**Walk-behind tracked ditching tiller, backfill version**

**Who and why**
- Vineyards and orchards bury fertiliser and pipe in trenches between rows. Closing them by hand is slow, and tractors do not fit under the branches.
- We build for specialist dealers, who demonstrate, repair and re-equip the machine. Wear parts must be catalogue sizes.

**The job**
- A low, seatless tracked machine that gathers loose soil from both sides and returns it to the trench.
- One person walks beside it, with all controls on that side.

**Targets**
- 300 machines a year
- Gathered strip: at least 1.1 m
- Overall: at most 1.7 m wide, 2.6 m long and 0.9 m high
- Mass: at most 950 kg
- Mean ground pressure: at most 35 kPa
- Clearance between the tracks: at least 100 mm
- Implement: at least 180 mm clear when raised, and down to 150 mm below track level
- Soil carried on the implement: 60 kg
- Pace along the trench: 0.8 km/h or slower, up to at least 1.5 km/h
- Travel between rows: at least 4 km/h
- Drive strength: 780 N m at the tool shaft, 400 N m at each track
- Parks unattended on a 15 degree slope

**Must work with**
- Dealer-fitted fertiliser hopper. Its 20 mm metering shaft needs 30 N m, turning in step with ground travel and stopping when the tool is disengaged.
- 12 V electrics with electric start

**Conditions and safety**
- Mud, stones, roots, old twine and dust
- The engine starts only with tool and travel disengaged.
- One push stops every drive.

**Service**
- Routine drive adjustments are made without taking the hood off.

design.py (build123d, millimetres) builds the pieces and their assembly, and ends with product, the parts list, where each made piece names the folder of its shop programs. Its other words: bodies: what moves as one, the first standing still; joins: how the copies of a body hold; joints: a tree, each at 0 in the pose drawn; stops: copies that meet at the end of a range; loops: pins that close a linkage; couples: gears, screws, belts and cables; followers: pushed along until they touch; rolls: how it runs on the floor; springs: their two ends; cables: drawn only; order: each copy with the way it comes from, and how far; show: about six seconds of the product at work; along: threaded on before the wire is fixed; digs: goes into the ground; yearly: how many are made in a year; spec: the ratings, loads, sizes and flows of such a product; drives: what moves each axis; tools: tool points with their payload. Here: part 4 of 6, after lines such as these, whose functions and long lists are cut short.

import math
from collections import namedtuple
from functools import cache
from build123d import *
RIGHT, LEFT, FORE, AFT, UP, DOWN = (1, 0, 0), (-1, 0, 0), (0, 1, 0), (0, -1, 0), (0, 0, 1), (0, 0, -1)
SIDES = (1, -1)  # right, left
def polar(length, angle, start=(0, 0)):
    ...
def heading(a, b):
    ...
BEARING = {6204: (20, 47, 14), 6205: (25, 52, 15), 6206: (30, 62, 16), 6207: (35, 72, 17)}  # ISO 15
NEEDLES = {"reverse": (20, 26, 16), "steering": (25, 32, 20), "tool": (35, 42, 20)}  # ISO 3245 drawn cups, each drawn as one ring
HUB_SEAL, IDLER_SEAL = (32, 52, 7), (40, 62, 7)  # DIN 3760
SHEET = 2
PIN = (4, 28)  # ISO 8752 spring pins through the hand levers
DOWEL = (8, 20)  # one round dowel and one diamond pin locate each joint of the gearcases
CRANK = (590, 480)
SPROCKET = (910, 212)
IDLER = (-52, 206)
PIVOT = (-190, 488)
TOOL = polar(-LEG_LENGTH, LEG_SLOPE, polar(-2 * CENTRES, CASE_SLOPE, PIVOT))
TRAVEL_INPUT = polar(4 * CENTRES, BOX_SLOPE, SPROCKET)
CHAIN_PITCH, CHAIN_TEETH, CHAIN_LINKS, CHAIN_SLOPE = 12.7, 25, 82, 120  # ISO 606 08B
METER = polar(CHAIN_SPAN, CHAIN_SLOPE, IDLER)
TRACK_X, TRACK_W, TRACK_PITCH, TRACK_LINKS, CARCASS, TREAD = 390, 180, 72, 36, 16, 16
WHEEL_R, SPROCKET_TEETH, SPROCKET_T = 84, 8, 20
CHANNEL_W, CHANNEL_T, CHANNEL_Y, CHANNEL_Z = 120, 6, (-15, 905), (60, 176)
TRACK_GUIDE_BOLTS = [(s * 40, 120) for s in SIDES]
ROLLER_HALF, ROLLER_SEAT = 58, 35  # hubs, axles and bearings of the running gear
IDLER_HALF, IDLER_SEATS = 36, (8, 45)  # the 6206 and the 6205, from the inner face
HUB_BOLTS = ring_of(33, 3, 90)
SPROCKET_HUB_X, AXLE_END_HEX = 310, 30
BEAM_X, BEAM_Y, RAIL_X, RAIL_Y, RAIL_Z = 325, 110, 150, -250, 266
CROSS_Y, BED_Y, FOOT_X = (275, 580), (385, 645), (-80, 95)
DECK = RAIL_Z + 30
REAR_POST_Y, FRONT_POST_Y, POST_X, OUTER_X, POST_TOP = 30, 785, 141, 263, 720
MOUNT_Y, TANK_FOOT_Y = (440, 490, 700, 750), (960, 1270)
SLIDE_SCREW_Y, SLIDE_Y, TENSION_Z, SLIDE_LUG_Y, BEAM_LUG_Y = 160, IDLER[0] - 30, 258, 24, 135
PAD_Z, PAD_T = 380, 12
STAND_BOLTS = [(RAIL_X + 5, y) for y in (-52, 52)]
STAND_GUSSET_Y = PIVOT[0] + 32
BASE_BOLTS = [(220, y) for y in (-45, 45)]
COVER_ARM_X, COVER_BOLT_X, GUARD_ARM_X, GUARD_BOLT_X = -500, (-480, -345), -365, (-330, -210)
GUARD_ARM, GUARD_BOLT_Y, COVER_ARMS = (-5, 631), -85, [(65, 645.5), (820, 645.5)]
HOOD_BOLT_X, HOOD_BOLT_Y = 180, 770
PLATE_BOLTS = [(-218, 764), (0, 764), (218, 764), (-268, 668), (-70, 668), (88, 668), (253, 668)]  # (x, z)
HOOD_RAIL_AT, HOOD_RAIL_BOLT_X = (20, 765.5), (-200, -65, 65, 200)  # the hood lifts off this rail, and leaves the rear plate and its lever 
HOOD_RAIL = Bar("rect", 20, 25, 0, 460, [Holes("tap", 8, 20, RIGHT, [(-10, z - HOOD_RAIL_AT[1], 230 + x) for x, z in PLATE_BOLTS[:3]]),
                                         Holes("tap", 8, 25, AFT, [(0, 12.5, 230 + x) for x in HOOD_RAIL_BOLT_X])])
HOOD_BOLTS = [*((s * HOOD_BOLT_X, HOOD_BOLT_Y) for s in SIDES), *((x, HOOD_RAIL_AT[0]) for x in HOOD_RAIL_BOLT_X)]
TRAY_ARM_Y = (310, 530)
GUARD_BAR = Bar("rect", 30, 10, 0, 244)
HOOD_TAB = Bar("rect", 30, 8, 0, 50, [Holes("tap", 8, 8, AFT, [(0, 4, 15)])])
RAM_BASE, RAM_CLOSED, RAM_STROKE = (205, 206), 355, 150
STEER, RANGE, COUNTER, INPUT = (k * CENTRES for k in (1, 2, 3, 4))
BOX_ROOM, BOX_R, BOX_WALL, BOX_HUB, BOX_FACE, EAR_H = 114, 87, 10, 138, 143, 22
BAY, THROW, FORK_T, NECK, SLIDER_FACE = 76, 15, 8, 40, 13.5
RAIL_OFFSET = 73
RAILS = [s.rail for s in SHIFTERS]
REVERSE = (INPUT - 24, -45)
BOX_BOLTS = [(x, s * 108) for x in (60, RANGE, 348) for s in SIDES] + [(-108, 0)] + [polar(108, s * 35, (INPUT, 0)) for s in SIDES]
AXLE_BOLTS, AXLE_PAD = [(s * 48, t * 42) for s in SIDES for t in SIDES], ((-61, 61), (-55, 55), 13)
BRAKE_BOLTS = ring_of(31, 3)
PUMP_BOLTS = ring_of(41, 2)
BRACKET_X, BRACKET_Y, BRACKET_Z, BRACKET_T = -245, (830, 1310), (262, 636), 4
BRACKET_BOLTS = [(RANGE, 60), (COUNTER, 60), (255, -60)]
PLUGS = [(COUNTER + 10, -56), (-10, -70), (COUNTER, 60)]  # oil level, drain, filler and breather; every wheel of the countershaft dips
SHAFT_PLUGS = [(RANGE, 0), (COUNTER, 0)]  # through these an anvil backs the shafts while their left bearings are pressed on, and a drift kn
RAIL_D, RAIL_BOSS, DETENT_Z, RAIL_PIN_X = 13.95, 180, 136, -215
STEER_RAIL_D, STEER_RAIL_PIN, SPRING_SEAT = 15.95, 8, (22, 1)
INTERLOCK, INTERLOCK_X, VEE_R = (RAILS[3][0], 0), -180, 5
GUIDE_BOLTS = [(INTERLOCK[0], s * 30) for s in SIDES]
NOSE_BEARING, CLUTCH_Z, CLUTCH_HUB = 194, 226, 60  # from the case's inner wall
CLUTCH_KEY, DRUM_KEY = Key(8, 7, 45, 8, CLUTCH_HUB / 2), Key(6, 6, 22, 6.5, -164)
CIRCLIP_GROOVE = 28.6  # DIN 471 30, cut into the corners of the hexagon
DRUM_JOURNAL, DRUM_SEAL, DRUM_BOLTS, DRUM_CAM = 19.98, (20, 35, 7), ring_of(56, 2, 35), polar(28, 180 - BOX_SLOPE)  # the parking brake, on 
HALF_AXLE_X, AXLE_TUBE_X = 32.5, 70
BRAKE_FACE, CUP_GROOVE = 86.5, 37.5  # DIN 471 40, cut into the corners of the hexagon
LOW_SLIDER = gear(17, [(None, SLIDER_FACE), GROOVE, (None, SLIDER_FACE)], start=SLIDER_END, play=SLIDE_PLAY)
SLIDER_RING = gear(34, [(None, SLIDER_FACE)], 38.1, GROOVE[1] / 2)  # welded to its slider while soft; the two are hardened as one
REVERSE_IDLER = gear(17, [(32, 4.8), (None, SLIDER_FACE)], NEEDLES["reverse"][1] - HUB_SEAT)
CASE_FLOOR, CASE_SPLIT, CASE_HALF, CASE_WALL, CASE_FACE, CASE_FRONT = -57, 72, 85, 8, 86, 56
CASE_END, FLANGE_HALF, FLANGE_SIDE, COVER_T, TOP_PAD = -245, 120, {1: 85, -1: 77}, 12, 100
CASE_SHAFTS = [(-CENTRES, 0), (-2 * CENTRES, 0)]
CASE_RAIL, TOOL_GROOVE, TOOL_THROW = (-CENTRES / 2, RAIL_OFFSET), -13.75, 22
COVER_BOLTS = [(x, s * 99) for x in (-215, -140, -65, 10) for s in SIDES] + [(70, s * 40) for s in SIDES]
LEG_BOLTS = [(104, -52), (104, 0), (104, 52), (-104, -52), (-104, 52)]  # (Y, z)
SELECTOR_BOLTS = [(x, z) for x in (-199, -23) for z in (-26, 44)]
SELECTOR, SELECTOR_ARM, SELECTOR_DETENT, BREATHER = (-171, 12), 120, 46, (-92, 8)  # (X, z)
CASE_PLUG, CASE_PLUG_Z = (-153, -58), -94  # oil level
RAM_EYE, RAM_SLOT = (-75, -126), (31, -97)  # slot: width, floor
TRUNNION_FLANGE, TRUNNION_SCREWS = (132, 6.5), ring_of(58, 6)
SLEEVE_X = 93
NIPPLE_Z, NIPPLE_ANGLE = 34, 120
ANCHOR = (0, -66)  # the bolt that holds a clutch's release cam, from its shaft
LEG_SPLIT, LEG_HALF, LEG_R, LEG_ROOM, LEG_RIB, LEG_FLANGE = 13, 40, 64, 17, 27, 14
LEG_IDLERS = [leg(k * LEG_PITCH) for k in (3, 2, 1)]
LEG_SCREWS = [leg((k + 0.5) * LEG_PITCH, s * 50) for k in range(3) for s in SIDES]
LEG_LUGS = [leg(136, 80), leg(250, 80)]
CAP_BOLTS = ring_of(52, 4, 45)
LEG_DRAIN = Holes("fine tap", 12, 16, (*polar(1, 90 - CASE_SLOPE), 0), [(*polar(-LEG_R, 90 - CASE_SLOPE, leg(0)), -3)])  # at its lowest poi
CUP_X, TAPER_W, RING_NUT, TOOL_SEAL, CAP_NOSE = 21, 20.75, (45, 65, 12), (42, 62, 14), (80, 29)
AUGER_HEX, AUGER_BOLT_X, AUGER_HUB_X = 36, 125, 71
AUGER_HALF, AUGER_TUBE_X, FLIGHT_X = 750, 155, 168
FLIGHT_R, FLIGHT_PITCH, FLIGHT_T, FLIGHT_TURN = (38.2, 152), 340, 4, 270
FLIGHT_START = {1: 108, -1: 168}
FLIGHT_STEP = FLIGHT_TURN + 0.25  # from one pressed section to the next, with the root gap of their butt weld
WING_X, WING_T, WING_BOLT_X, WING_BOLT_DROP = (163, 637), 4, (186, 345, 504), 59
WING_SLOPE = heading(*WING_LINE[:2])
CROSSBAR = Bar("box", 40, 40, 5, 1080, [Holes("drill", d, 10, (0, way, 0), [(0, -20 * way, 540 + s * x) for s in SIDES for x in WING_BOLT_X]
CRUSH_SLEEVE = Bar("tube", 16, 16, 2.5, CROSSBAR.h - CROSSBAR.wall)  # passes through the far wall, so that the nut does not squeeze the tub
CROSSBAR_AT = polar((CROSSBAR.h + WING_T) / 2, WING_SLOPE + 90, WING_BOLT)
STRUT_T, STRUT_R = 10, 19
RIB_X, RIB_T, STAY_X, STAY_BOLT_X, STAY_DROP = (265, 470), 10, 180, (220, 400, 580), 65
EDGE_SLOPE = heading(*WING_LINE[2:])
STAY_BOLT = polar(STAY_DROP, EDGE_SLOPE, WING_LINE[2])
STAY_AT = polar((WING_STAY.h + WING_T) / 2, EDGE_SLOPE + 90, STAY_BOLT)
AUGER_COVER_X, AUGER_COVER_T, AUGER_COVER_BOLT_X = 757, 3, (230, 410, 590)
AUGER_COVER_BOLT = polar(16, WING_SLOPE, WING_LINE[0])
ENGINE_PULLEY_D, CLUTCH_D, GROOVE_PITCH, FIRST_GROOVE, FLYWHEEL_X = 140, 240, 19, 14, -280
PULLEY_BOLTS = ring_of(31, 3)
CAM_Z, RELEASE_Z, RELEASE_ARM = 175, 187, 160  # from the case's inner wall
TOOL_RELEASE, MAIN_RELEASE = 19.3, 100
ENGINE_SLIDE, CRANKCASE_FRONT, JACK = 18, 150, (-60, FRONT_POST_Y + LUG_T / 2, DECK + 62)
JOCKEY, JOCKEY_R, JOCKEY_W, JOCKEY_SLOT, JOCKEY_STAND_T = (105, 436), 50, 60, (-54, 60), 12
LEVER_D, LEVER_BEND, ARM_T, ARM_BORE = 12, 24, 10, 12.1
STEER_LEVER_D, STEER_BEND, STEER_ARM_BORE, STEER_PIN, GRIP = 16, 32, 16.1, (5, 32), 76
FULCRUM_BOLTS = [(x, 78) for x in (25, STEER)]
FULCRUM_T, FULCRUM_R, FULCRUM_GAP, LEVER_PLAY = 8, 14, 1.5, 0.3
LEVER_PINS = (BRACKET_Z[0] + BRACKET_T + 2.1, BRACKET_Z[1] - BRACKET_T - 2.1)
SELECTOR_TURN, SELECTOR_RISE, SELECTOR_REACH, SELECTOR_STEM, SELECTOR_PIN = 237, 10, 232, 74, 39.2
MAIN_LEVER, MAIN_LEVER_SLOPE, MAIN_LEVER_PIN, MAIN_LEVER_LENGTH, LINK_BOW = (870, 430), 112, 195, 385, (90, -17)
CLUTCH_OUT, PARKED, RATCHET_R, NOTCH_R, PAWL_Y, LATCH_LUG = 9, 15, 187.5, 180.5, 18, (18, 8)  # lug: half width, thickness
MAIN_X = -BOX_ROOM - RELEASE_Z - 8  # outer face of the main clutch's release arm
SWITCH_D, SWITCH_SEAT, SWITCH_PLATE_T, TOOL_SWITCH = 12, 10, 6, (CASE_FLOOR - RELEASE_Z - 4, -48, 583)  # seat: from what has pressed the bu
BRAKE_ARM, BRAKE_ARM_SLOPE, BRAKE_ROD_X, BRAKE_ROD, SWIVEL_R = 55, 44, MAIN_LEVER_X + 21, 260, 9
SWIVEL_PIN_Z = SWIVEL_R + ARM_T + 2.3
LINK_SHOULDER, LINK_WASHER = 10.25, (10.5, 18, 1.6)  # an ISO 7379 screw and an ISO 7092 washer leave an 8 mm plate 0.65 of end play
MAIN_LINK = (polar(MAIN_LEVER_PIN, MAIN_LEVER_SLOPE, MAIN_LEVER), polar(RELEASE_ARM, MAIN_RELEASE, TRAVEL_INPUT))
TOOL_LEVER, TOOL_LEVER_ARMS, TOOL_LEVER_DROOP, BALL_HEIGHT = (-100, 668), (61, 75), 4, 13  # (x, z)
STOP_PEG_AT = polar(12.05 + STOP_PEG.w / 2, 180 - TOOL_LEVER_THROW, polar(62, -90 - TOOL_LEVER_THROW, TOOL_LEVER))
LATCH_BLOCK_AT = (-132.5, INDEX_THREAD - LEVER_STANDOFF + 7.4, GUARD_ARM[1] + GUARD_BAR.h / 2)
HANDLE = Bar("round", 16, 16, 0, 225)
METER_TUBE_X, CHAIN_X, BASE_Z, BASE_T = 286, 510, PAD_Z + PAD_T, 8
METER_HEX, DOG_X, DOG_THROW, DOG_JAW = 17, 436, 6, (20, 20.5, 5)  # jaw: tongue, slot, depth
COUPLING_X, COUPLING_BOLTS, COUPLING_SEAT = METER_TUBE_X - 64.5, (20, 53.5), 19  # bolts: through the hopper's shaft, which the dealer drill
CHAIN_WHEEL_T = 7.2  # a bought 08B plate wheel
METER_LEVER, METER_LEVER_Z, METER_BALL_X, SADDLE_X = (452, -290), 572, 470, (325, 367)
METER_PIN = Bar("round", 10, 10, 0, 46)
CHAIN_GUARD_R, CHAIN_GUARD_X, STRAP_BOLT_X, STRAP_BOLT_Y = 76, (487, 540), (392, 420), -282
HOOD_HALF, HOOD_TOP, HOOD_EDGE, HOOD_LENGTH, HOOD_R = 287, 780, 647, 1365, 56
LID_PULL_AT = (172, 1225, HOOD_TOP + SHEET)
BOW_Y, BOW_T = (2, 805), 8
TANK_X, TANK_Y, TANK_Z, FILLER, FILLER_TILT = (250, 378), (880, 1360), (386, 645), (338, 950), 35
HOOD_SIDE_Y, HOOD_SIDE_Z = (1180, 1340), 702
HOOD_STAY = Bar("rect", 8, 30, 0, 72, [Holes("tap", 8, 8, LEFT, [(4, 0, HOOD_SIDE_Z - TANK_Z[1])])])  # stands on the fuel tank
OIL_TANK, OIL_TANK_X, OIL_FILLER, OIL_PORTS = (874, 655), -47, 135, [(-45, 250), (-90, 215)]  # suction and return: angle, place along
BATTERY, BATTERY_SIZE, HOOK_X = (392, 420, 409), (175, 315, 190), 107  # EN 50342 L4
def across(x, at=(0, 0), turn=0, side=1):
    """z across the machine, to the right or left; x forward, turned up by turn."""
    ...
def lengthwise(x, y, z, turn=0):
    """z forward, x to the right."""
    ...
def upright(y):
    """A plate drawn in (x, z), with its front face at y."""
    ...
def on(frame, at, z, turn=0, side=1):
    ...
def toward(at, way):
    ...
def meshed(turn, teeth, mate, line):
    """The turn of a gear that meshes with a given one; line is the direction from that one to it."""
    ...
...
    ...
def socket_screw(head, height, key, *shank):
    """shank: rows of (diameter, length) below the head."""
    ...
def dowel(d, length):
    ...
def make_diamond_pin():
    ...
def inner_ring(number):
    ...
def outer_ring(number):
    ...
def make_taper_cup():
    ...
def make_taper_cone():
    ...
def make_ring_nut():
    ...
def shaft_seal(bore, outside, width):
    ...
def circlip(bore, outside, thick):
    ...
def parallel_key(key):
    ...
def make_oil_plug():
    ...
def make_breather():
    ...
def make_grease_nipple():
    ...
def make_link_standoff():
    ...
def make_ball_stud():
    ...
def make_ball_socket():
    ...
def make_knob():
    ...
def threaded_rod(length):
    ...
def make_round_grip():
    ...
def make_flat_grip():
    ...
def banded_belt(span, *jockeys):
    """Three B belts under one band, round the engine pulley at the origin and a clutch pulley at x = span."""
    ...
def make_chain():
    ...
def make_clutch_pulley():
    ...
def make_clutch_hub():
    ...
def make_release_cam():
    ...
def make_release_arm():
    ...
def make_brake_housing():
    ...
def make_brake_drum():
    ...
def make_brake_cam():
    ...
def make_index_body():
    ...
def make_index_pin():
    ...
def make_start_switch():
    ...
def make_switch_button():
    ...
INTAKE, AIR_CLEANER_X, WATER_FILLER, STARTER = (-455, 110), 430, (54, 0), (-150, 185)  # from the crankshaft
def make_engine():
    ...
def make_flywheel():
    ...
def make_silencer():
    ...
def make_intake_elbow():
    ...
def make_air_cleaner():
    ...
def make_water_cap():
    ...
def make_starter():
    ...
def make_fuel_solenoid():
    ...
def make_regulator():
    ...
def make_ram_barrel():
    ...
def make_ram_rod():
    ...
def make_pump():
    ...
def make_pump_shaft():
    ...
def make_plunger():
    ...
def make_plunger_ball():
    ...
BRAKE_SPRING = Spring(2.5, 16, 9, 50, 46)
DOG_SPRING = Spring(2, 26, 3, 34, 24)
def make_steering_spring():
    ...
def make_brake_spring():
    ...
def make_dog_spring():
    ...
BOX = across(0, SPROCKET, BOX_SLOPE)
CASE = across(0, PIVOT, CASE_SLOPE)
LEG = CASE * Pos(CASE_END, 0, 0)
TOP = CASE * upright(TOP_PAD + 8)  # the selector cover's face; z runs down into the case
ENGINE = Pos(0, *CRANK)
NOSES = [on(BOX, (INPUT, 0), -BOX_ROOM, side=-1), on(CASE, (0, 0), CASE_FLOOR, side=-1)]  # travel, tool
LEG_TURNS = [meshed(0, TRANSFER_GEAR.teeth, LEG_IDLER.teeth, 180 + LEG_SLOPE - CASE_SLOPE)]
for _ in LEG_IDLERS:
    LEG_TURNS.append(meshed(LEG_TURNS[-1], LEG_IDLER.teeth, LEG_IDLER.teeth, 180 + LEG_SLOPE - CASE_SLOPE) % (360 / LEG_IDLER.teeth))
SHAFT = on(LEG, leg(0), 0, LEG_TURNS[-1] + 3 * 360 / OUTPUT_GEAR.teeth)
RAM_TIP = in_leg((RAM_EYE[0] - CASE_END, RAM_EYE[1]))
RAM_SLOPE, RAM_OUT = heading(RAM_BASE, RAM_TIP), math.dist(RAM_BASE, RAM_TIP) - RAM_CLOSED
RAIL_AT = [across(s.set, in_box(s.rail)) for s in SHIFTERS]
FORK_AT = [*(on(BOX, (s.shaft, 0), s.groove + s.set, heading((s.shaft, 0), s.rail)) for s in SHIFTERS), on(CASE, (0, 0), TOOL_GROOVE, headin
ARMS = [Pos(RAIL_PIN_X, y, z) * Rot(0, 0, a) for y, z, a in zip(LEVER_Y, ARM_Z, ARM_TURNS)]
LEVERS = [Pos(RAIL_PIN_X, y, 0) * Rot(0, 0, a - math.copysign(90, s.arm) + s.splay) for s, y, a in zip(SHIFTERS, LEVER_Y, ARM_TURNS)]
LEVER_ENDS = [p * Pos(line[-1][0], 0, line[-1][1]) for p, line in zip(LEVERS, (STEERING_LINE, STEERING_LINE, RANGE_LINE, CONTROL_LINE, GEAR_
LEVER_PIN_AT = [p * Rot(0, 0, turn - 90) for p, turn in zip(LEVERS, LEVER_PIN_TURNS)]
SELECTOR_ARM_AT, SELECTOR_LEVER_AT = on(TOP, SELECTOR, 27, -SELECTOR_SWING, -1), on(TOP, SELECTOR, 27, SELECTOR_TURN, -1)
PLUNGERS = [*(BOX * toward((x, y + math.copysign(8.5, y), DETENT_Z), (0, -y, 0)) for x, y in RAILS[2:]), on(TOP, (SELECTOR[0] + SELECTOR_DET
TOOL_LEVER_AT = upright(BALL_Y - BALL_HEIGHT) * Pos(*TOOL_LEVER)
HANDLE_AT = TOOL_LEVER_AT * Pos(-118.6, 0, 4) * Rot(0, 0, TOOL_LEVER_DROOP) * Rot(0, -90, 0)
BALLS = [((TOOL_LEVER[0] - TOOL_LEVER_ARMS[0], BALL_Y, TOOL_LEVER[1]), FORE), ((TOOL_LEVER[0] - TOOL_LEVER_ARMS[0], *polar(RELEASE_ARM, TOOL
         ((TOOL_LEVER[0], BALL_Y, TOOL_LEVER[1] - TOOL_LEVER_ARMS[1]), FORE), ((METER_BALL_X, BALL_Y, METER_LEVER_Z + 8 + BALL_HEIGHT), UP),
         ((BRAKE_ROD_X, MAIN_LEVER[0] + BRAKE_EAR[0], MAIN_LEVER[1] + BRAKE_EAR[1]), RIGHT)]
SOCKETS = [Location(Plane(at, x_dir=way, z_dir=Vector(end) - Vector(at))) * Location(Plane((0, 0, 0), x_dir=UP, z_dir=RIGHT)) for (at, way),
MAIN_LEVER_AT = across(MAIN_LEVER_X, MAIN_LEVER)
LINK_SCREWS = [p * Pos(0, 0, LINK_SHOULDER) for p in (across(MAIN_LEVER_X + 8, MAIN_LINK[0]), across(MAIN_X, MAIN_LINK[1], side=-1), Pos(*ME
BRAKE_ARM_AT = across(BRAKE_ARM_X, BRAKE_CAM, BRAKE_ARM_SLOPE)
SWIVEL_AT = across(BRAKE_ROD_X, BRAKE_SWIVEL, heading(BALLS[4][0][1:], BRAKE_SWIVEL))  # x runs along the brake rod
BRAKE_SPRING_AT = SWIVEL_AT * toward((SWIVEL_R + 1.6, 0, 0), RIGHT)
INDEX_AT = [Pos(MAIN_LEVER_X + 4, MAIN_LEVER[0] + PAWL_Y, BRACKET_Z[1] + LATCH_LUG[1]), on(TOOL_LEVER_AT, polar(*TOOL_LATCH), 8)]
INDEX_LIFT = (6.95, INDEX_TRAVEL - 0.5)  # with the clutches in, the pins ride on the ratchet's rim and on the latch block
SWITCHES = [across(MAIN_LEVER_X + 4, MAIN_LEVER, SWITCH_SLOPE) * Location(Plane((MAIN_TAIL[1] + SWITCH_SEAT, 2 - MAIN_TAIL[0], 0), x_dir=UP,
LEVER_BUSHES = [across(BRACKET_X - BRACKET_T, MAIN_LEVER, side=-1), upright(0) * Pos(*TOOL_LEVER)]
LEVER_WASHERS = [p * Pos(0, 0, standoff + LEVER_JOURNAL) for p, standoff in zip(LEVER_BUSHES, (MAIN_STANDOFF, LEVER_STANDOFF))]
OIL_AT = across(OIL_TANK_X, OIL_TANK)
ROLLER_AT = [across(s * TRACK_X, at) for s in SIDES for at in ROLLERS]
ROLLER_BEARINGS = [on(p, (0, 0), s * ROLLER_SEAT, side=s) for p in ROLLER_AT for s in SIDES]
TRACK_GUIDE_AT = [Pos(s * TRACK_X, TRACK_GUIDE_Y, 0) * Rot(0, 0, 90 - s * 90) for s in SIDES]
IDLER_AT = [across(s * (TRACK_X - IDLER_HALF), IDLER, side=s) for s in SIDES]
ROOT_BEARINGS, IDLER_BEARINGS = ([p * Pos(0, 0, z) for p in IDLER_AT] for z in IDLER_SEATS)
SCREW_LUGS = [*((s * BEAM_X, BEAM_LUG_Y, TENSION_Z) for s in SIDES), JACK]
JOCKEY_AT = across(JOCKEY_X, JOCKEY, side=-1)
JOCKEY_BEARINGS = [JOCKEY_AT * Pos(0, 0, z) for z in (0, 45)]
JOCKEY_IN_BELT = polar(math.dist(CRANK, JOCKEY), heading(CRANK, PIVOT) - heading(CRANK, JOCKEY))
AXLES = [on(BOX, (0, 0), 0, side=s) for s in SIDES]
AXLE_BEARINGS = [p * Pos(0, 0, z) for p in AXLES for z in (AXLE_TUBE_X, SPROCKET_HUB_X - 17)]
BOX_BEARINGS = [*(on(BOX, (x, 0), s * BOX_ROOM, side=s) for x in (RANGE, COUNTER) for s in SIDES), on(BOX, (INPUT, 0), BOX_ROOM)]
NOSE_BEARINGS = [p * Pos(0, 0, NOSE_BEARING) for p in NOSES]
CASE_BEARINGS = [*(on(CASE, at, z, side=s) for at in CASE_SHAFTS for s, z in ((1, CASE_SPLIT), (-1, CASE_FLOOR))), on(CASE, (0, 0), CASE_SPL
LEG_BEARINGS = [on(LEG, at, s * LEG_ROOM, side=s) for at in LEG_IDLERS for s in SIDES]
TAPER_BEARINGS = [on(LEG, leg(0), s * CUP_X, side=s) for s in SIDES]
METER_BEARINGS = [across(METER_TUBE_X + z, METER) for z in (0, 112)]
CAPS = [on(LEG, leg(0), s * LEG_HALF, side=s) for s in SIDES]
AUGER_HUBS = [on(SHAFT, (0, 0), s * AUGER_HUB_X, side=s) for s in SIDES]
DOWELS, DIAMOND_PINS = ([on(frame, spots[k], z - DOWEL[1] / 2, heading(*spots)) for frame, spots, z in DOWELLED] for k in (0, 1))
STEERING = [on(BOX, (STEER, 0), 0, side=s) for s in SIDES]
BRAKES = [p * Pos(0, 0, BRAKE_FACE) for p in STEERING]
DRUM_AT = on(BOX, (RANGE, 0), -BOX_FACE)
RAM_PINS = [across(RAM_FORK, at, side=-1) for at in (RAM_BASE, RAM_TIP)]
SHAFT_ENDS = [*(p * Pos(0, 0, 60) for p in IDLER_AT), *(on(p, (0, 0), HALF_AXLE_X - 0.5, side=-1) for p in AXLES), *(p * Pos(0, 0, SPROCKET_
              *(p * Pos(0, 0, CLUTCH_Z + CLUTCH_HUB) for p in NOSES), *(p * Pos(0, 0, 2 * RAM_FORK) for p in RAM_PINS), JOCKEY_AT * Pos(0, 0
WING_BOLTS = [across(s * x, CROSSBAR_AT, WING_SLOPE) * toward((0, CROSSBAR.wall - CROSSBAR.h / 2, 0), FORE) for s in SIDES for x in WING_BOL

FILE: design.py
ANCHORS = [polar(-ANCHOR[1], 0, TRAVEL_INPUT), (PIVOT[0], PIVOT[1] + ANCHOR[1])]
AUGER_COVER_BOLTS = [across(s * x, AUGER_COVER_BOLT, WING_SLOPE) for s in SIDES for x in AUGER_COVER_BOLT_X]


def flipped(side, z, thick):
    """A level plate on the lift pivot's line, turned over for the left side."""
    return Pos(0, PIVOT[0], z + thick / 2) * Rot(0, 0 if side > 0 else 180, 0) * Pos(0, 0, -thick / 2)


def copies(piece, places):
    return [place * piece for place in places]


if __name__ == "__main__":
    assembly = Compound(children=[
        *copies(make_main_rail(), [lengthwise(s * RAIL_X, RAIL_Y, RAIL_Z, 90 - 90 * s) for s in SIDES]),  # Main rail
        *copies(make_cross_member(), [across(30 - BEAM_X, (y, IDLER[1])) for y in CROSS_Y]),  # Cross member
        *copies(make_side_beam(), [lengthwise(s * BEAM_X, BEAM_Y, IDLER[1], 90 - 90 * s) for s in SIDES]),  # Side beam
        *copies(make_beam_stub(), [across(s * (BEAM_X + 30), (y, IDLER[1]), side=s) for s in SIDES for y in CROSS_Y]),  # Beam stub
        *copies(make_roller_channel(), [Pos(s * TRACK_X, 0, 0) for s in SIDES]),  # Roller channel
        *copies(make_beam_lug(), [upright(y) * Pos(x, z) for x, y, z in SCREW_LUGS]),  # Beam lug
        *copies(make_ram_lug(), [across(s * RAM_SLOT[0] / 2, RAM_BASE, side=s) for s in SIDES]),  # Ram lug
        *copies(make_engine_bed(), [Pos(0, y, DECK) for y in BED_Y]),  # Engine bed
        *copies(make_pedestal(), [Pos(s * RAIL_X, PIVOT[0], DECK) for s in SIDES]),  # Pedestal
        *copies(make_pivot_pad(), [flipped(s, PAD_Z, PAD_T) for s in SIDES]),  # Pivot pad
        across(-RAIL_X - 30, (FRONT_POST_Y, DECK + 20)) * make_front_outrigger(),  # Front outrigger-1
        across(RAIL_X - 30, (REAR_POST_Y, DECK + 20)) * make_rear_outrigger(),  # Rear outrigger-1
        Pos(-POST_X, REAR_POST_Y, DECK) * make_long_post(),  # Long post-1
        *copies(make_post(), [Pos(x, y, DECK + 40) for x, y in ((OUTER_X, REAR_POST_Y), (POST_X, FRONT_POST_Y), (-POST_X, FRONT_POST_Y))]),  # Post
        lengthwise(OUTER_X, REAR_POST_Y + 20, DECK + 60) * make_outer_rail(),  # Outer rail-1
        *copies(make_tray_arm(), [across(OUTER_X - 20, (y, DECK + 95)) for y in TRAY_ARM_Y]),  # Tray arm
        Pos(BATTERY) * make_battery_tray(),  # Battery tray-1
        *copies(make_cover_arm(), [across(COVER_ARM_X, at) for at in COVER_ARMS]),  # Cover arm
        across(GUARD_ARM_X, GUARD_ARM) * make_guard_arm(),  # Guard arm-1
        *copies(make_guard_tab(), [lengthwise(x, GUARD_BOLT_Y - GUARD_BAR.w / 2, GUARD_ARM[1]) for x in GUARD_BOLT_X]),  # Guard tab
        upright(REAR_POST_Y - 20) * Pos(*STOP_PEG_AT) * make_stop_peg(),  # Stop peg-1
        *copies(make_hood_bow(), [upright(y + BOW_T) for y in BOW_Y]),  # Hood bow
        *copies(make_hood_tab(), [lengthwise(s * HOOD_BOLT_X, BOW_Y[1] - HOOD_TAB.length, HOOD_TOP - SHEET - 4) for s in SIDES]),  # Hood tab

        *copies(make_roller(), ROLLER_AT),  # Roller
        *copies(make_roller_axle(), ROLLER_AT),  # Roller axle
        *copies(inner_ring(6205), ROLLER_BEARINGS),  # Roller bearing inner
        *copies(outer_ring(6205), ROLLER_BEARINGS),  # Roller bearing outer
        *copies(make_roller_spacer(), [p * Pos(0, 0, BEARING[6205][2]) for p in ROLLER_BEARINGS]),  # Roller spacer
        *copies(shaft_seal(*HUB_SEAL), [on(p, (0, 0), ROLLER_HALF - ROLLER_SEAT - 0.5, side=-1) for p in ROLLER_BEARINGS]),  # Roller seal
        *copies(hex_bolt(12, 25), [on(p, (0, 0), s * (CHANNEL_W / 2 + CHANNEL_T), side=s) for p in ROLLER_AT for s in SIDES]),  # Roller bolt
        *copies(make_track_guide(), TRACK_GUIDE_AT),  # Track guide
        *copies(hex_bolt(10, 25), [p * across(CHANNEL_W / 2 + CHANNEL_T, at) for p in TRACK_GUIDE_AT for at in TRACK_GUIDE_BOLTS]),  # Track guide bolt
        *copies(lock_nut(10), [p * across(CHANNEL_W / 2 - CHANNEL_T, at, side=-1) for p in TRACK_GUIDE_AT for at in TRACK_GUIDE_BOLTS]),  # Track guide nut
        *copies(make_idler_slide(), [lengthwise(s * BEAM_X, SLIDE_Y, IDLER[1]) for s in SIDES]),  # Idler slide
        *copies(make_slide_lug(), [upright(SLIDE_LUG_Y) * Pos(s * BEAM_X, TENSION_Z) for s in SIDES]),  # Slide lug
        *copies(hex_bolt(16, 150), [lengthwise(s * BEAM_X, SLIDE_LUG_Y + 150, TENSION_Z) for s in SIDES]),  # Tension bolt
        *copies(nut(16), [lengthwise(*at) for at in SCREW_LUGS]),  # Tension nut
        *copies(nut(10), [across(s * (BEAM_X - 30), (SLIDE_SCREW_Y, IDLER[1]), side=-s) for s in SIDES]),  # Slide nut
        *copies(hex_bolt(10, 20), [across(s * (BEAM_X - 45), (SLIDE_SCREW_Y, IDLER[1]), side=-s) for s in SIDES]),  # Slide screw
        *copies(make_idler_axle(), IDLER_AT),  # Idler axle
        *copies(make_idler(), [p * Pos(0, 0, IDLER_HALF) for p in IDLER_AT]),  # Idler
        *copies(shaft_seal(*IDLER_SEAL), [p * Pos(0, 0, 0.5) for p in IDLER_AT]),  # Idler seal
        *copies(inner_ring(6206), ROOT_BEARINGS),  # Idler root bearing inner
        *copies(outer_ring(6206), ROOT_BEARINGS),  # Idler root bearing outer
        *copies(inner_ring(6205), IDLER_BEARINGS),  # Idler bearing inner
        *copies(outer_ring(6205), IDLER_BEARINGS),  # Idler bearing outer
        IDLER_AT[0] * Pos(0, 0, 2 * IDLER_HALF) * make_drive_hub(),  # Drive hub-1
        IDLER_AT[1] * Pos(0, 0, 2 * IDLER_HALF) * make_hub_cap(),  # Hub cap-1
        *copies(hex_bolt(6, 20), [on(p, at, 2 * IDLER_HALF + 8) for p in IDLER_AT for at in HUB_BOLTS]),  # Hub bolt
        *copies(make_track(), [across(s * TRACK_X) for s in SIDES]),  # Track
        *copies(make_track_sprocket(), [across(s * TRACK_X - SPROCKET_T / 2, SPROCKET) for s in SIDES]),  # Track sprocket
        *copies(make_sprocket_hub(), [p * Pos(0, 0, SPROCKET_HUB_X) for p in AXLES]),  # Sprocket hub
        *copies(sleeve(11, 34, 3), SHAFT_ENDS),  # End washer
        *copies(hex_bolt(10, 20), [p * Pos(0, 0, 3) for p in SHAFT_ENDS]),  # End bolt

        BOX * make_right_travel_case(),  # Right travel case-1
        BOX * make_left_travel_case(),  # Left travel case-1
        *copies(socket_screw(16, 10, 8, (10, 40)), [on(BOX, at, EAR_H - 2) for at in BOX_BOLTS]),  # Case bolt
        *copies(dowel(*DOWEL), DOWELS),  # Dowel
        *copies(make_diamond_pin(), DIAMOND_PINS),  # Diamond pin
        *copies(make_oil_plug(), [*(on(BOX, at, BOX_FACE) for at in PLUGS[:2]), on(CASE, CASE_PLUG, CASE_PLUG_Z, side=-1), *(on(BOX, at, BOX_FACE) for at in SHAFT_PLUGS)]),  # Oil plug
        *copies(make_axle_tube(), [p * Pos(0, 0, AXLE_TUBE_X) for p in AXLES]),  # Axle tube
        *copies(make_axle_flange(), [p * Pos(0, 0, BOX_FACE) for p in AXLES]),  # Axle flange
        *copies(hex_bolt(10, 25), [on(p, at, BOX_FACE + 12) for p in AXLES for at in AXLE_BOLTS]),  # Flange bolt
        *copies(make_axle_mount(), [across(s * (RAIL_X + 36) - 6, SPROCKET) for s in SIDES]),  # Axle mount
        *copies(hex_bolt(12, 90), [across(s * (RAIL_X + 42), (y, RAIL_Z), side=s) for s in SIDES for y in MOUNT_Y]),  # Mount bolt
        *copies(make_mount_sleeve(), [across(s * (RAIL_X - 30), (y, RAIL_Z), side=s) for s in SIDES for y in MOUNT_Y]),  # Mount sleeve
        *copies(lock_nut(12), [across(s * (RAIL_X - 30), (y, RAIL_Z), side=-s) for s in SIDES for y in MOUNT_Y]),  # Mount nut
        *copies(make_half_axle(), [p * Pos(0, 0, HALF_AXLE_X) for p in AXLES]),  # Half axle
        *copies(inner_ring(6207), AXLE_BEARINGS),  # Axle bearing inner
        *copies(outer_ring(6207), AXLE_BEARINGS),  # Axle bearing outer
        *copies(shaft_seal(50, 72, 8), [on(p, (0, 0), SPROCKET_HUB_X + 10, side=-1) for p in AXLES]),  # Axle seal
        *copies(make_drive_wheel(), [p * Pos(0, 0, HALF_AXLE_X - 0.5) for p in AXLES]),  # Drive wheel
        on(BOX, (STEER, 0), 0) * make_steering_shaft(),  # Steering shaft-1
        on(BOX, (STEER, 0), 0) * make_centre_wheel(),  # Centre wheel-1
        *copies(make_steering_pinion(), STEERING),  # Steering pinion
        *copies(make_brake_cone(), STEERING),  # Brake cone
        *copies(make_brake_cup(), STEERING),  # Brake cup
        *copies(circlip(CUP_GROOVE, 46, 1.75), [on(p, (0, 0), 2.15, 30) for p in BRAKES]),  # Cup circlip
        *copies(make_brake_cap(), BRAKES),  # Brake cap
        *copies(hex_bolt(8, 25), [on(p, at, BOX_FACE - BRAKE_FACE + 10) for p in BRAKES for at in BRAKE_BOLTS]),  # Brake cap bolt
        *copies(sleeve(*NEEDLES["steering"]), [p * Pos(0, 0, 4.5) for p in BRAKES]),  # Steering needle bearing
        on(BOX, REVERSE, 1 - BOX_ROOM) * sleeve(*NEEDLES["reverse"]),  # Reverse needle bearing-1
        on(BOX, (RANGE, 0), 0) * make_range_shaft(),  # Range shaft-1
        on(BOX, (COUNTER, 0), 0) * make_layshaft(),  # Layshaft-1
        on(BOX, (RANGE, 0), -BOX_ROOM) * make_range_spacer(),  # Range spacer-1
        on(BOX, (RANGE, 0), 0) * make_centre_pinion(),  # Centre pinion-1
        *copies(make_change_wheel_34(), [on(BOX, (RANGE, 0), BAY / 2), on(BOX, (COUNTER, 0), BAY / 2, side=-1)]),  # Change wheel 34
        *copies(make_change_wheel_51(), [on(BOX, (RANGE, 0), BOX_ROOM, side=-1), on(BOX, (COUNTER, 0), -BAY / 2, side=-1)]),  # Change wheel 51
        *copies(make_change_wheel_43(), [on(BOX, (COUNTER, 0), -BOX_ROOM, 60), on(BOX, (COUNTER, 0), -BAY / 2)]),  # Change wheel 43
        on(BOX, (COUNTER, 0), BAY / 2 + 0.05, 30) * circlip(CIRCLIP_GROOVE, 36, 1.5),  # Shaft circlip-1
        on(BOX, (COUNTER, 0), BAY - THROW, side=-1) * make_range_gear(),  # Range gear-1
        on(BOX, (INPUT, 0), -BAY - THROW) * make_first_gear(),  # First gear-1
        on(BOX, (INPUT, 0), 0) * make_second_gear(),  # Second gear-1
        *copies(make_ring_gear(), [on(BOX, (COUNTER, 0), BAY - THROW, 180 / SLIDER_RING.teeth, -1), on(BOX, (INPUT, 0), 0, 180 / SLIDER_RING.teeth)]),  # Ring gear
        on(BOX, REVERSE, -BOX_ROOM - 0.8, meshed(0, LOW_SLIDER.teeth, REVERSE_IDLER.teeth, heading((INPUT, 0), REVERSE))) * make_reverse_gear(),  # Reverse gear-1
        on(BOX, REVERSE, -BOX_ROOM - 1) * make_reverse_stud(),  # Reverse stud-1
        on(NOSES[0], (0, 0), CLUTCH_Z + CLUTCH_HUB, side=-1) * make_travel_input_shaft(),  # Travel input shaft-1
        *copies(inner_ring(6205), BOX_BEARINGS),  # Gearbox bearing inner
        *copies(outer_ring(6205), BOX_BEARINGS),  # Gearbox bearing outer
        *copies(make_steering_rail(), RAIL_AT[:2]),  # Steering rail
        *copies(make_shift_rail(), RAIL_AT[2:]),  # Shift rail
        *copies(make_steering_fork(), FORK_AT[:2]),  # Steering fork
        *copies(make_shift_fork(), FORK_AT[2:]),  # Shift fork
        *copies(dowel(STEER_RAIL_PIN, 26), [p * toward((0, -8, RAIL_PIN_X), FORE) for p in RAIL_AT[:2]]),  # Steering rail pin
        *copies(dowel(6, 24), [*(p * toward((0, -7, RAIL_PIN_X), FORE) for p in RAIL_AT[2:]), CASE * toward((CASE_RAIL[0], RAIL_OFFSET - 7, SELECTOR[1] - TOOL_THROW / 2), FORE)]),  # Rail pin
        *copies(shaft_seal(16, 24, 7), [on(BOX, at, -BOX_FACE) for at in RAILS[:2]]),  # Steering rail seal
        *copies(shaft_seal(14, 24, 7), [on(BOX, at, -BOX_FACE) for at in RAILS[2:]]),  # Rail seal
        *copies(make_steering_spring(), [on(BOX, at, s * (BOX_ROOM + SPRING_SEAT[1]), side=-s) for s, at in zip(SIDES, RAILS)]),  # Steering spring
        *copies(make_plunger(), PLUNGERS),  # Detent plunger
        *copies(make_plunger_ball(), [p * Pos(0, 0, -1.62) for p in PLUNGERS]),  # Detent ball
        Pos(BRACKET_X, 0, 0) * make_lever_bracket(),  # Lever bracket-1
        *copies(make_bracket_spacer(), [on(BOX, at, BRACKET_X) for at in BRACKET_BOLTS]),  # Bracket spacer
        *copies(hex_bolt(10, 120), [on(BOX, at, BRACKET_X - BRACKET_T, side=-1) for at in BRACKET_BOLTS]),  # Bracket bolt
        on(BOX, (0, 0), -BOX_FACE - FULCRUM_T) * make_fulcrum_plate(),  # Fulcrum plate-1
        *copies(make_fulcrum_lug(), [Pos(RAIL_PIN_X, y, z + ARM_T + FULCRUM_GAP) for y, z in zip(LEVER_Y[:2], ARM_Z)]),  # Fulcrum lug
        *copies(hex_bolt(10, 25), [on(BOX, at, -BOX_FACE - FULCRUM_T, side=-1) for at in FULCRUM_BOLTS]),  # Fulcrum bolt
        on(BOX, INTERLOCK, BRACKET_X) * make_interlock_guide(),  # Interlock guide-1
        BOX * toward((*INTERLOCK, INTERLOCK_X), FORE) * make_interlock_pin(),  # Interlock pin-1
        *copies(hex_bolt(8, 20), [on(BOX, at, BRACKET_X - BRACKET_T, side=-1) for at in GUIDE_BOLTS]),  # Guide bolt
        *copies(make_steering_arm(), ARMS[:2]),  # Steering arm
        *copies(make_shift_arm(), ARMS[2:]),  # Shift arm
        *copies(sleeve(3, *STEER_PIN), [p * toward((0, -STEER_PIN[1] / 2, ARM_T / 2), FORE) for p in ARMS[:2]]),  # Steering arm pin
        *copies(sleeve(2.4, *PIN), [p * toward((0, -PIN[1] / 2, ARM_T / 2), FORE) for p in (*ARMS[2:], SELECTOR_ARM_AT, BRAKE_ARM_AT)]),  # Arm pin
        *copies(make_steering_lever(), LEVERS[:2]),  # Steering lever
        *copies(make_round_grip(), [p * toward((-GRIP, 0, 0), RIGHT) for p in LEVER_ENDS[:2]]),  # Steering grip
        LEVERS[3] * make_control_lever(),  # Control lever-1
        LEVERS[2] * make_range_lever(),  # Range lever-1
        LEVERS[4] * make_gear_lever(),  # Gear lever-1
        *copies(sleeve(2.4, *PIN), [p * toward((0, -PIN[1] / 2, z), FORE) for p, heights in (*((p, LEVER_PINS) for p in LEVER_PIN_AT), (SELECTOR_LEVER_AT, [SELECTOR_PIN])) for z in heights]),  # Lever pin
        *copies(make_knob(), LEVER_ENDS[2:4]),  # Black knob
        *copies(make_knob(), [LEVER_ENDS[4], SELECTOR_LEVER_AT * Pos(SELECTOR_LINE[-1][0], 0, SELECTOR_LINE[-1][1]) * Rot(0, 90 - SELECTOR_RISE, 0)]),  # Red knob
        on(BOX, (INPUT, 0), BOX_FACE) * make_pump(),  # Pump-1
        on(BOX, (INPUT, 0), BOX_FACE) * make_pump_shaft(),  # Pump shaft-1
        *copies(hex_bolt(8, 25), [on(BOX, (INPUT + x, y), BOX_FACE + 10) for x, y in PUMP_BOLTS]),  # Pump bolt

        *copies(make_input_nose(), NOSES),  # Input nose
        *copies(inner_ring(6205), NOSE_BEARINGS),  # Nose bearing inner
        *copies(outer_ring(6205), NOSE_BEARINGS),  # Nose bearing outer
        *copies(circlip(46, 55, 2), [p * Pos(0, 0, 15.05) for p in NOSE_BEARINGS]),  # Bore circlip
        *copies(make_clutch_spacer(), [p * Pos(0, 0, BEARING[6205][2]) for p in NOSE_BEARINGS]),  # Clutch spacer
        *copies(shaft_seal(*HUB_SEAL), [on(p, (0, 0), 25, side=-1) for p in NOSE_BEARINGS]),  # Nose seal
        NOSES[1] * Pos(0, 0, 1.5) * sleeve(*NEEDLES["tool"]),  # Tool needle bearing-1
        *copies(parallel_key(CLUTCH_KEY), [p * Pos(0, 0, CLUTCH_Z) for p in NOSES]),  # Clutch key
        *copies(make_clutch_pulley(), [p * Pos(0, 0, CLUTCH_Z) for p in NOSES]),  # Clutch pulley
        *copies(make_clutch_hub(), [p * Pos(0, 0, CLUTCH_Z) for p in NOSES]),  # Clutch hub
        *copies(make_release_cam(), [across(0.1 - BOX_ROOM - RELEASE_Z, TRAVEL_INPUT, 90), across(0.1 + CASE_FLOOR - RELEASE_Z, PIVOT)]),  # Release cam
        *copies(make_release_arm(), [across(-BOX_ROOM - RELEASE_Z, TRAVEL_INPUT, MAIN_RELEASE, -1), across(CASE_FLOOR - RELEASE_Z, PIVOT, TOOL_RELEASE, -1)]),  # Release arm
        across(-BOX_ROOM - CAM_Z, ANCHORS[0]) * make_short_anchor_spacer(),  # Short anchor spacer-1
        across(CASE_FLOOR - CAM_Z, ANCHORS[1]) * make_long_anchor_spacer(),  # Long anchor spacer-1
        across(0.1 - BOX_ROOM - RELEASE_Z, ANCHORS[0], side=-1) * hex_bolt(10, 70),  # Short anchor bolt-1
        across(BRACKET_X, ANCHORS[0]) * lock_nut(10),  # Anchor nut-1
        across(0.1 + CASE_FLOOR - RELEASE_Z, ANCHORS[1], side=-1) * hex_bolt(10, 140),  # Long anchor bolt-1

        MAIN_LEVER_AT * make_main_clutch_lever(),  # Main clutch lever-1
        on(MAIN_LEVER_AT, polar(MAIN_LEVER_LENGTH, MAIN_LEVER_SLOPE), 0, MAIN_LEVER_SLOPE) * make_flat_grip(),  # Flat grip-1
        across(MAIN_X - 8.2, MAIN_LINK[0], heading(*MAIN_LINK)) * make_main_clutch_link(),  # Main clutch link-1
        *copies(socket_screw(16, 7, 5, (9.97, LINK_SHOULDER), (8, 8)), LINK_SCREWS),  # Link screw
        *copies(sleeve(*LINK_WASHER), [p * Pos(0, 0, -LINK_WASHER[2]) for p in LINK_SCREWS]),  # Link washer
        LEVER_BUSHES[0] * make_main_lever_bush(),  # Main lever bush-1
        LEVER_BUSHES[1] * make_lever_bush(),  # Lever bush-1
        *copies(sleeve(10.5, 20, 2), LEVER_WASHERS),  # Lever washer
        LEVER_WASHERS[0] * Pos(0, 0, 2) * hex_bolt(10, 100),  # Main lever bolt-1
        LEVER_WASHERS[1] * Pos(0, 0, 2) * hex_bolt(10, 90),  # Tool lever bolt-1
        across(20 - POST_X, (REAR_POST_Y - 10, TOOL_LEVER[1])) * make_pivot_block(),  # Pivot block-1
        across(BRACKET_X, MAIN_LEVER) * lock_nut(10),  # Lever nut-1
        INDEX_AT[0] * Pos(0, 0, -LATCH_LUG[1]) * make_latch_lug(),  # Latch lug-1
        Pos(LATCH_BLOCK_AT) * make_latch_block(),  # Latch block-1
        *copies(make_index_body(), INDEX_AT),  # Index body
        *copies(make_index_pin(), [p * Pos(0, 0, lift) for p, lift in zip(INDEX_AT, INDEX_LIFT)]),  # Index pin
        SWITCHES[0] * Pos(0, 0, -SWITCH_PLATE_T) * make_switch_lug(),  # Switch lug-1
        Pos(0, 0, 0) * make_switch_bracket(),  # Switch bracket-1
        *copies(make_start_switch(), SWITCHES),  # Start switch
        *copies(make_switch_button(), SWITCHES),  # Switch button
        DRUM_AT * Pos(0, 0, 4) * shaft_seal(*DRUM_SEAL),  # Drum seal-1
        on(BOX, (RANGE, 0), 0) * parallel_key(DRUM_KEY),  # Drum key-1
        DRUM_AT * make_brake_housing(),  # Brake housing-1
        DRUM_AT * make_brake_drum(),  # Brake drum-1
        BRAKE_ARM_AT * make_brake_cam(),  # Brake cam-1
        *copies(socket_screw(13, 8, 6, (8, 20)), [on(DRUM_AT, at, -8, side=-1) for at in DRUM_BOLTS]),  # Brake screw
        BRAKE_ARM_AT * make_brake_arm(),  # Brake arm-1
        SWIVEL_AT * make_brake_swivel(),  # Brake swivel-1
        SWIVEL_AT * toward((-PIN[1] / 2, 0, SWIVEL_PIN_Z), RIGHT) * sleeve(2.4, *PIN),  # Swivel pin-1
        SOCKETS[4] * toward((BRAKE_ROD + 16, 0, 0), RIGHT) * threaded_rod(BRAKE_ROD),  # Brake rod-1
        BRAKE_SPRING_AT * make_brake_spring(),  # Brake spring-1
        *copies(sleeve(8.4, 16, 1.6), [BRAKE_SPRING_AT * Pos(0, 0, z) for z in (-1.6, BRAKE_SPRING.fitted)]),  # Brake rod washer
        *copies(lock_nut(8), [SWIVEL_AT * toward((-SWIVEL_R, 0, 0), LEFT), BRAKE_SPRING_AT * Pos(0, 0, BRAKE_SPRING.fitted + 1.6)]),  # Brake rod nut

        ENGINE * make_engine(),  # Engine-1
        across(FLYWHEEL_X, CRANK) * make_flywheel(),  # Flywheel-1
        ENGINE * make_silencer(),  # Silencer-1
        ENGINE * make_intake_elbow(),  # Intake elbow-1
        ENGINE * Pos(AIR_CLEANER_X, *INTAKE) * make_air_cleaner(),  # Air cleaner-1
        ENGINE * Pos(*WATER_FILLER, 262) * make_water_cap(),  # Water cap-1
        ENGINE * make_starter(),  # Starter-1
        ENGINE * toward((175, -270, 10), AFT) * make_fuel_solenoid(),  # Fuel solenoid-1
        ENGINE * across(150, (-150, 180)) * make_regulator(),  # Regulator-1
        *copies(sleeve(15, 28, 2.5), [Pos(x, y, DECK - 2.5) for y in BED_Y for x in FOOT_X]),  # Engine washer
        *copies(hex_bolt(14, 35), [toward((x, y, DECK - 2.5), DOWN) for y in BED_Y for x in FOOT_X]),  # Engine bolt
        across(FLYWHEEL_X, CRANK, side=-1) * make_engine_pulley(),  # Engine pulley-1
        *copies(hex_bolt(12, 40), [on(across(FLYWHEEL_X, CRANK, side=-1), at, 20) for at in PULLEY_BOLTS]),  # Pulley bolt
        across(-BOX_ROOM - CLUTCH_Z - FIRST_GROOVE, CRANK, heading(CRANK, TRAVEL_INPUT), -1) * banded_belt(math.dist(CRANK, TRAVEL_INPUT)),  # Travel belt-1
        across(CASE_FLOOR - CLUTCH_Z - FIRST_GROOVE, CRANK, heading(CRANK, PIVOT), -1) * banded_belt(math.dist(CRANK, PIVOT), JOCKEY_IN_BELT),  # Tool belt-1
        lengthwise(JACK[0], CRANK[0] + CRANKCASE_FRONT + 90, JACK[2]) * hex_bolt(16, 90),  # Jack screw-1
        across(-RAIL_X - 30, JOCKEY) * Pos(0, 0, -JOCKEY_STAND_T) * make_jockey_stand(),  # Jockey stand-1
        JOCKEY_AT * make_jockey_axle(),  # Jockey axle-1
        JOCKEY_AT * make_jockey(),  # Jockey-1
        JOCKEY_AT * Pos(0, 0, BEARING[6205][2]) * make_idler_spacer(),  # Idler spacer-1
        *copies(inner_ring(6205), JOCKEY_BEARINGS),  # Jockey bearing inner
        *copies(outer_ring(6205), JOCKEY_BEARINGS),  # Jockey bearing outer
        across(-RAIL_X - 30, JOCKEY) * sleeve(17, 30, 3),  # Jockey washer-1
        across(-RAIL_X - 27, JOCKEY) * hex_bolt(16, 40),  # Jockey bolt-1

        CASE * make_upper_gearcase(),  # Upper gearcase-1
        on(CASE, (0, 0), CASE_SPLIT) * make_gearcase_cover(),  # Gearcase cover-1
        *copies(hex_bolt(8, 25), [on(CASE, at, CASE_SPLIT + COVER_T - 1.5) for at in COVER_BOLTS]),  # Cover bolt
        on(CASE, (0, 0), CASE_SPLIT) * make_trunnion(),  # Trunnion-1
        *copies(socket_screw(13, 8, 6, (8, 20)), [on(CASE, at, CASE_FACE + TRUNNION_FLANGE[1]) for at in TRUNNION_SCREWS]),  # Trunnion screw
        *copies(make_pivot_sleeve(), [across(s * SLEEVE_X, PIVOT, NIPPLE_ANGLE, s) for s in SIDES]),  # Pivot sleeve
        *copies(make_grease_nipple(), [across(s * SLEEVE_X, PIVOT, NIPPLE_ANGLE, s) * toward((50, 0, NIPPLE_Z), RIGHT) for s in SIDES]),  # Grease nipple
        *copies(make_stand_web(), [across(s * (SLEEVE_X + 20) - 6, PIVOT) for s in SIDES]),  # Stand web
        *copies(make_stand_foot(), [flipped(s, PAD_Z + PAD_T, PAD_T) for s in SIDES]),  # Stand foot
        *copies(make_stand_gusset(), [upright(STAND_GUSSET_Y) * Pos(s * (SLEEVE_X + 26), PAD_Z + 2 * PAD_T, 4) * Rot(0, 90 - 90 * s, 0) * Pos(0, 0, -4) for s in SIDES]),  # Stand gusset
        *copies(hex_bolt(12, 25), [Pos(s * x, PIVOT[0] + y, PAD_Z + 2 * PAD_T) for s in SIDES for x, y in STAND_BOLTS]),  # Stand bolt
        on(NOSES[1], (0, 0), CLUTCH_Z + CLUTCH_HUB, side=-1) * make_tool_input_shaft(),  # Tool input shaft-1
        on(CASE, (0, 0), TOOL_GROOVE) * make_tool_pinion(),  # Tool pinion-1
        on(CASE, CASE_SHAFTS[0], 0) * make_tool_layshaft(),  # Tool layshaft-1
        on(CASE, CASE_SHAFTS[0], CASE_FLOOR + 38, side=-1) * make_tool_wheel(),  # Tool wheel-1
        on(CASE, CASE_SHAFTS[0], 0) * make_leg_pinion(),  # Leg pinion-1
        on(CASE, CASE_SHAFTS[1], 0) * make_transfer_gear(),  # Transfer gear-1
        *copies(inner_ring(6205), CASE_BEARINGS),  # Case bearing inner
        *copies(outer_ring(6205), CASE_BEARINGS),  # Case bearing outer
        on(CASE, CASE_RAIL, 0) * make_selector_rail(),  # Selector rail-1
        TOP * make_selector_cover(),  # Selector cover-1
        on(TOP, SELECTOR, 0, side=-1) * make_selector_boss(),  # Selector boss-1
        on(TOP, SELECTOR, -10) * shaft_seal(LEVER_D, 22, 7),  # Selector seal-1
        *copies(hex_bolt(8, 20), [on(TOP, at, 0, side=-1) for at in SELECTOR_BOLTS]),  # Selector bolt
        SELECTOR_ARM_AT * make_selector_arm(),  # Selector arm-1
        SELECTOR_LEVER_AT * make_selector_lever(),  # Selector lever-1
        *copies(make_breather(), [on(TOP, BREATHER, 0, side=-1), OIL_AT * toward((0, 69, OIL_FILLER), FORE), on(BOX, PLUGS[2], BOX_FACE)]),  # Breather
        across(0, RAM_BASE, RAM_SLOPE) * make_ram_barrel(),  # Ram barrel-1
        across(0, RAM_TIP, RAM_SLOPE) * make_ram_rod(),  # Ram rod-1
        *copies(make_ram_pin(), RAM_PINS),  # Ram pin

        LEG * make_right_leg_half(),  # Right leg half-1
        LEG * make_left_leg_half(),  # Left leg half-1
        *copies(socket_screw(16, 10, 8, (10, 35)), [on(LEG, at, LEG_HALF - 13) for at in LEG_SCREWS]),  # Leg screw
        on(LEG * toward(LEG_DRAIN.spots[0], LEG_DRAIN.way), (0, 0), 0.8, side=-1) * socket_screw(0, 0, 6, (12, 10)),  # Drain plug-1
        *copies(hex_bolt(12, 30), [LEG * toward((-LEG_FLANGE, y, z), LEFT) for y, z in LEG_BOLTS]),  # Leg bolt
        *copies(make_leg_gear(), [on(LEG, at, 0, turn) for at, turn in zip(LEG_IDLERS, LEG_TURNS)]),  # Leg gear
        *copies(inner_ring(6205), LEG_BEARINGS),  # Leg bearing inner
        *copies(outer_ring(6205), LEG_BEARINGS),  # Leg bearing outer
        SHAFT * make_output_gear(),  # Output gear-1
        SHAFT * make_tool_shaft(),  # Tool shaft-1
        *copies(make_taper_cone(), TAPER_BEARINGS),  # Tool bearing inner
        *copies(make_taper_cup(), TAPER_BEARINGS),  # Tool bearing outer
        *copies(make_ring_nut(), [p * Pos(0, 0, TAPER_W) for p in TAPER_BEARINGS]),  # Ring nut
        *copies(make_seal_cap(), CAPS),  # Seal cap
        *copies(shaft_seal(*TOOL_SEAL), [on(p, (0, 0), CAP_NOSE[1], side=-1) for p in CAPS]),  # Tool seal
        *copies(hex_bolt(8, 20), [on(CAPS[0], at, 8) for at in CAP_BOLTS[::3]] + [on(CAPS[1], at, 8) for at in CAP_BOLTS]),  # Seal cap bolt
        CAPS[0] * Pos(0, 0, 8) * make_centre_share(),  # Centre share-1
        *copies(hex_bolt(8, 30), [on(CAPS[0], at, 16) for at in CAP_BOLTS[1:3]]),  # Share bolt

        *copies(make_auger_hub(), AUGER_HUBS),  # Auger hub
        *copies(make_dirt_cup(), AUGER_HUBS),  # Dirt cup
        *copies(make_auger_tube(), [across(s * AUGER_TUBE_X, TOOL, side=s) for s in SIDES]),  # Auger tube
        *copies(make_right_flight(), [across(FLIGHT_X + k * FLIGHT_PITCH * FLIGHT_STEP / 360, TOOL, FLIGHT_START[1] - k * FLIGHT_STEP) for k in (0, 1)]),  # Right flight
        *copies(make_left_flight(), [across(-FLIGHT_X - k * FLIGHT_PITCH * FLIGHT_STEP / 360, TOOL, FLIGHT_START[-1] - k * FLIGHT_STEP, -1) for k in (0, 1)]),  # Left flight
        *copies(hex_bolt(10, 70), [SHAFT * toward((0, 28, s * AUGER_BOLT_X), FORE) for s in SIDES]),  # Auger bolt
        *copies(lock_nut(10), [SHAFT * toward((0, -28, s * AUGER_BOLT_X), AFT) for s in SIDES]),  # Auger nut
        across(-CROSSBAR.length / 2, CROSSBAR_AT, WING_SLOPE) * make_crossbar(),  # Crossbar-1
        *copies(make_blade_strut(), [across(s * (LEG_HALF + STRUT_T / 2) - STRUT_T / 2) for s in SIDES]),  # Blade strut
        *copies(make_wing_rib(), [across(s * x - RIB_T / 2) for s in SIDES for x in RIB_X]),  # Wing rib
        *copies(make_wing_stay(), [across(s * STAY_X, STAY_AT, EDGE_SLOPE, s) for s in SIDES]),  # Wing stay
        *copies(hex_bolt(10, 16), [across(s * x, STAY_BOLT, EDGE_SLOPE) * toward((0, -WING_T / 2, 0), AFT) for s in SIDES for x in STAY_BOLT_X]),  # Stay bolt
        *copies(hex_bolt(12, 120), [on(LEG, at, LEG_HALF + STRUT_T) for at in LEG_LUGS]),  # Strut bolt
        *copies(lock_nut(12), [on(LEG, at, -LEG_HALF - STRUT_T, side=-1) for at in LEG_LUGS]),  # Strut nut
        Pos(0, 0, 0) * make_right_wing(),  # Right wing-1
        Pos(0, 0, 0) * make_left_wing(),  # Left wing-1
        *copies(hex_bolt(10, 60), [on(p, (0, 0), -CROSSBAR.wall - WING_T, side=-1) for p in WING_BOLTS]),  # Wing bolt
        *copies(make_crush_sleeve(), WING_BOLTS),  # Crush sleeve
        *copies(lock_nut(10), [p * Pos(0, 0, CRUSH_SLEEVE.length) for p in WING_BOLTS]),  # Wing nut
        Pos(0, 0, 0) * make_auger_cover(),  # Auger cover-1
        *copies(make_auger_cover_end(), [across(s * (AUGER_COVER_X + AUGER_COVER_T / 2) - AUGER_COVER_T / 2) for s in SIDES]),  # Auger cover end
        *copies(hex_bolt(8, 20), [p * toward((0, -WING_T / 2 - AUGER_COVER_T, 0), AFT) for p in AUGER_COVER_BOLTS]),  # Auger cover bolt
        *copies(lock_nut(8), [p * toward((0, WING_T / 2, 0), FORE) for p in AUGER_COVER_BOLTS]),  # Auger cover nut

        Pos(0, 0, BASE_Z) * make_meter_base(),  # Meter base-1
        *copies(hex_bolt(10, 20), [Pos(x, PIVOT[0] + y, BASE_Z + BASE_T) for x, y in BASE_BOLTS]),  # Base bolt
        *copies(make_meter_saddle(), [across(x, METER) for x in SADDLE_X]),  # Meter saddle
        upright(METER[0] + 3) * Pos(SADDLE_X[0], BASE_Z + BASE_T) * make_meter_gusset(),  # Meter gusset-1
        across(METER_TUBE_X, METER) * make_meter_tube(),  # Meter tube-1
        Pos(*METER_LEVER, BASE_Z + BASE_T) * make_meter_post(),  # Meter post-1
        across(METER_TUBE_X, METER) * make_meter_shaft(),  # Meter shaft-1
        *copies(inner_ring(6204), METER_BEARINGS),  # Meter bearing inner
        *copies(outer_ring(6204), METER_BEARINGS),  # Meter bearing outer
        across(COUPLING_X, METER) * make_meter_coupling(),  # Meter coupling-1
        Pos(COUPLING_X + COUPLING_BOLTS[1], METER[0], METER[1] + COUPLING_SEAT) * hex_bolt(8, 50),  # Coupling bolt-1
        toward((COUPLING_X + COUPLING_BOLTS[1], METER[0], METER[1] - COUPLING_SEAT), DOWN) * lock_nut(8),  # Coupling nut-1
        across(DOG_X - DOG_SPRING.fitted, METER) * make_dog_spring(),  # Dog spring-1
        across(DOG_X, METER) * make_meter_dog(),  # Meter dog-1
        across(CHAIN_X - 31.9, METER) * make_meter_hub(),  # Meter hub-1
        across(CHAIN_X + 6.3, METER) * sleeve(8.4, 24, 2),  # Meter washer-1
        across(CHAIN_X + 8.3, METER) * hex_bolt(8, 16),  # Meter bolt-1
        *copies(make_chain_sprocket(), [across(CHAIN_X - CHAIN_WHEEL_T / 2, at, CHAIN_SLOPE) for at in (IDLER, METER)]),  # Chain sprocket
        across(CHAIN_X, IDLER, CHAIN_SLOPE) * make_chain(),  # Chain-1
        Pos(*METER_LEVER, METER_LEVER_Z) * make_meter_lever(),  # Meter lever-1
        Pos(METER_LEVER[0], METER[0], METER_LEVER_Z + 12 - METER_PIN.length) * make_meter_pin(),  # Meter pin-1
        across(CHAIN_GUARD_X[1] - SHEET, IDLER, CHAIN_SLOPE) * make_chain_guard_face(),  # Chain guard face-1
        across(CHAIN_GUARD_X[0], IDLER, CHAIN_SLOPE) * make_chain_guard_rim(),  # Chain guard rim-1
        Pos(0, 0, 0) * make_chain_guard_strap(),  # Chain guard strap-1
        *copies(hex_bolt(8, 25), [Pos(x, STRAP_BOLT_Y, BASE_Z + BASE_T) for x in STRAP_BOLT_X]),  # Strap bolt
        *copies(lock_nut(8), [toward((x, STRAP_BOLT_Y, BASE_Z - 4), DOWN) for x in STRAP_BOLT_X]),  # Strap nut

        TOOL_LEVER_AT * make_tool_clutch_lever(),  # Tool clutch lever-1
        HANDLE_AT * make_tool_clutch_handle(),  # Tool clutch handle-1
        HANDLE_AT * Pos(0, 0, HANDLE.length - GRIP) * make_round_grip(),  # Round grip-1
        across(CASE_FLOOR - RELEASE_Z, BALLS[1][0][1:]) * make_link_standoff(),  # Link standoff-1
        *copies(make_ball_stud(), [toward(at, way) * Pos(0, 0, -BALL_HEIGHT) for at, way in BALLS]),  # Ball stud
        *copies(make_ball_socket(), SOCKETS),  # Ball socket
        *copies(nut(8), [p * toward((30, 0, 0), RIGHT) for p in SOCKETS]),  # Rod lock nut
        SOCKETS[0] * toward((111, 0, 0), RIGHT) * threaded_rod(95),  # Clutch rod-1
        SOCKETS[2] * toward((555, 0, 0), RIGHT) * threaded_rod(540),  # Meter rod-1

        Pos(0, 0, 0) * make_hood(),  # Hood-1
        Pos(0, 0, 0) * make_rear_plate(),  # Rear plate-1
        upright(HOOD_LENGTH) * make_front_plate(),  # Front plate-1
        *copies(hex_bolt(8, 12), [upright(0) * Pos(*at) for at in PLATE_BOLTS[3:]]),  # Plate bolt
        across(-HOOD_RAIL.length / 2, HOOD_RAIL_AT) * make_hood_rail(),  # Hood rail-1
        *copies(hex_bolt(8, 25), [upright(0) * Pos(*at) for at in PLATE_BOLTS[:3]]),  # Hood rail bolt
        *copies(make_hood_stay(), [Pos(HOOD_HALF - SHEET - HOOD_STAY.w / 2, y, TANK_Z[1]) for y in HOOD_SIDE_Y]),  # Hood stay
        *copies(hex_bolt(8, 12), [*(Pos(*at, HOOD_TOP) for at in HOOD_BOLTS), *(across(HOOD_HALF, (y, HOOD_SIDE_Z)) for y in HOOD_SIDE_Y)]),  # Hood bolt
        Pos(0, 0, HOOD_TOP) * make_lid(),  # Lid-1
        Pos(LID_PULL_AT) * make_lid_pull(),  # Lid pull-1
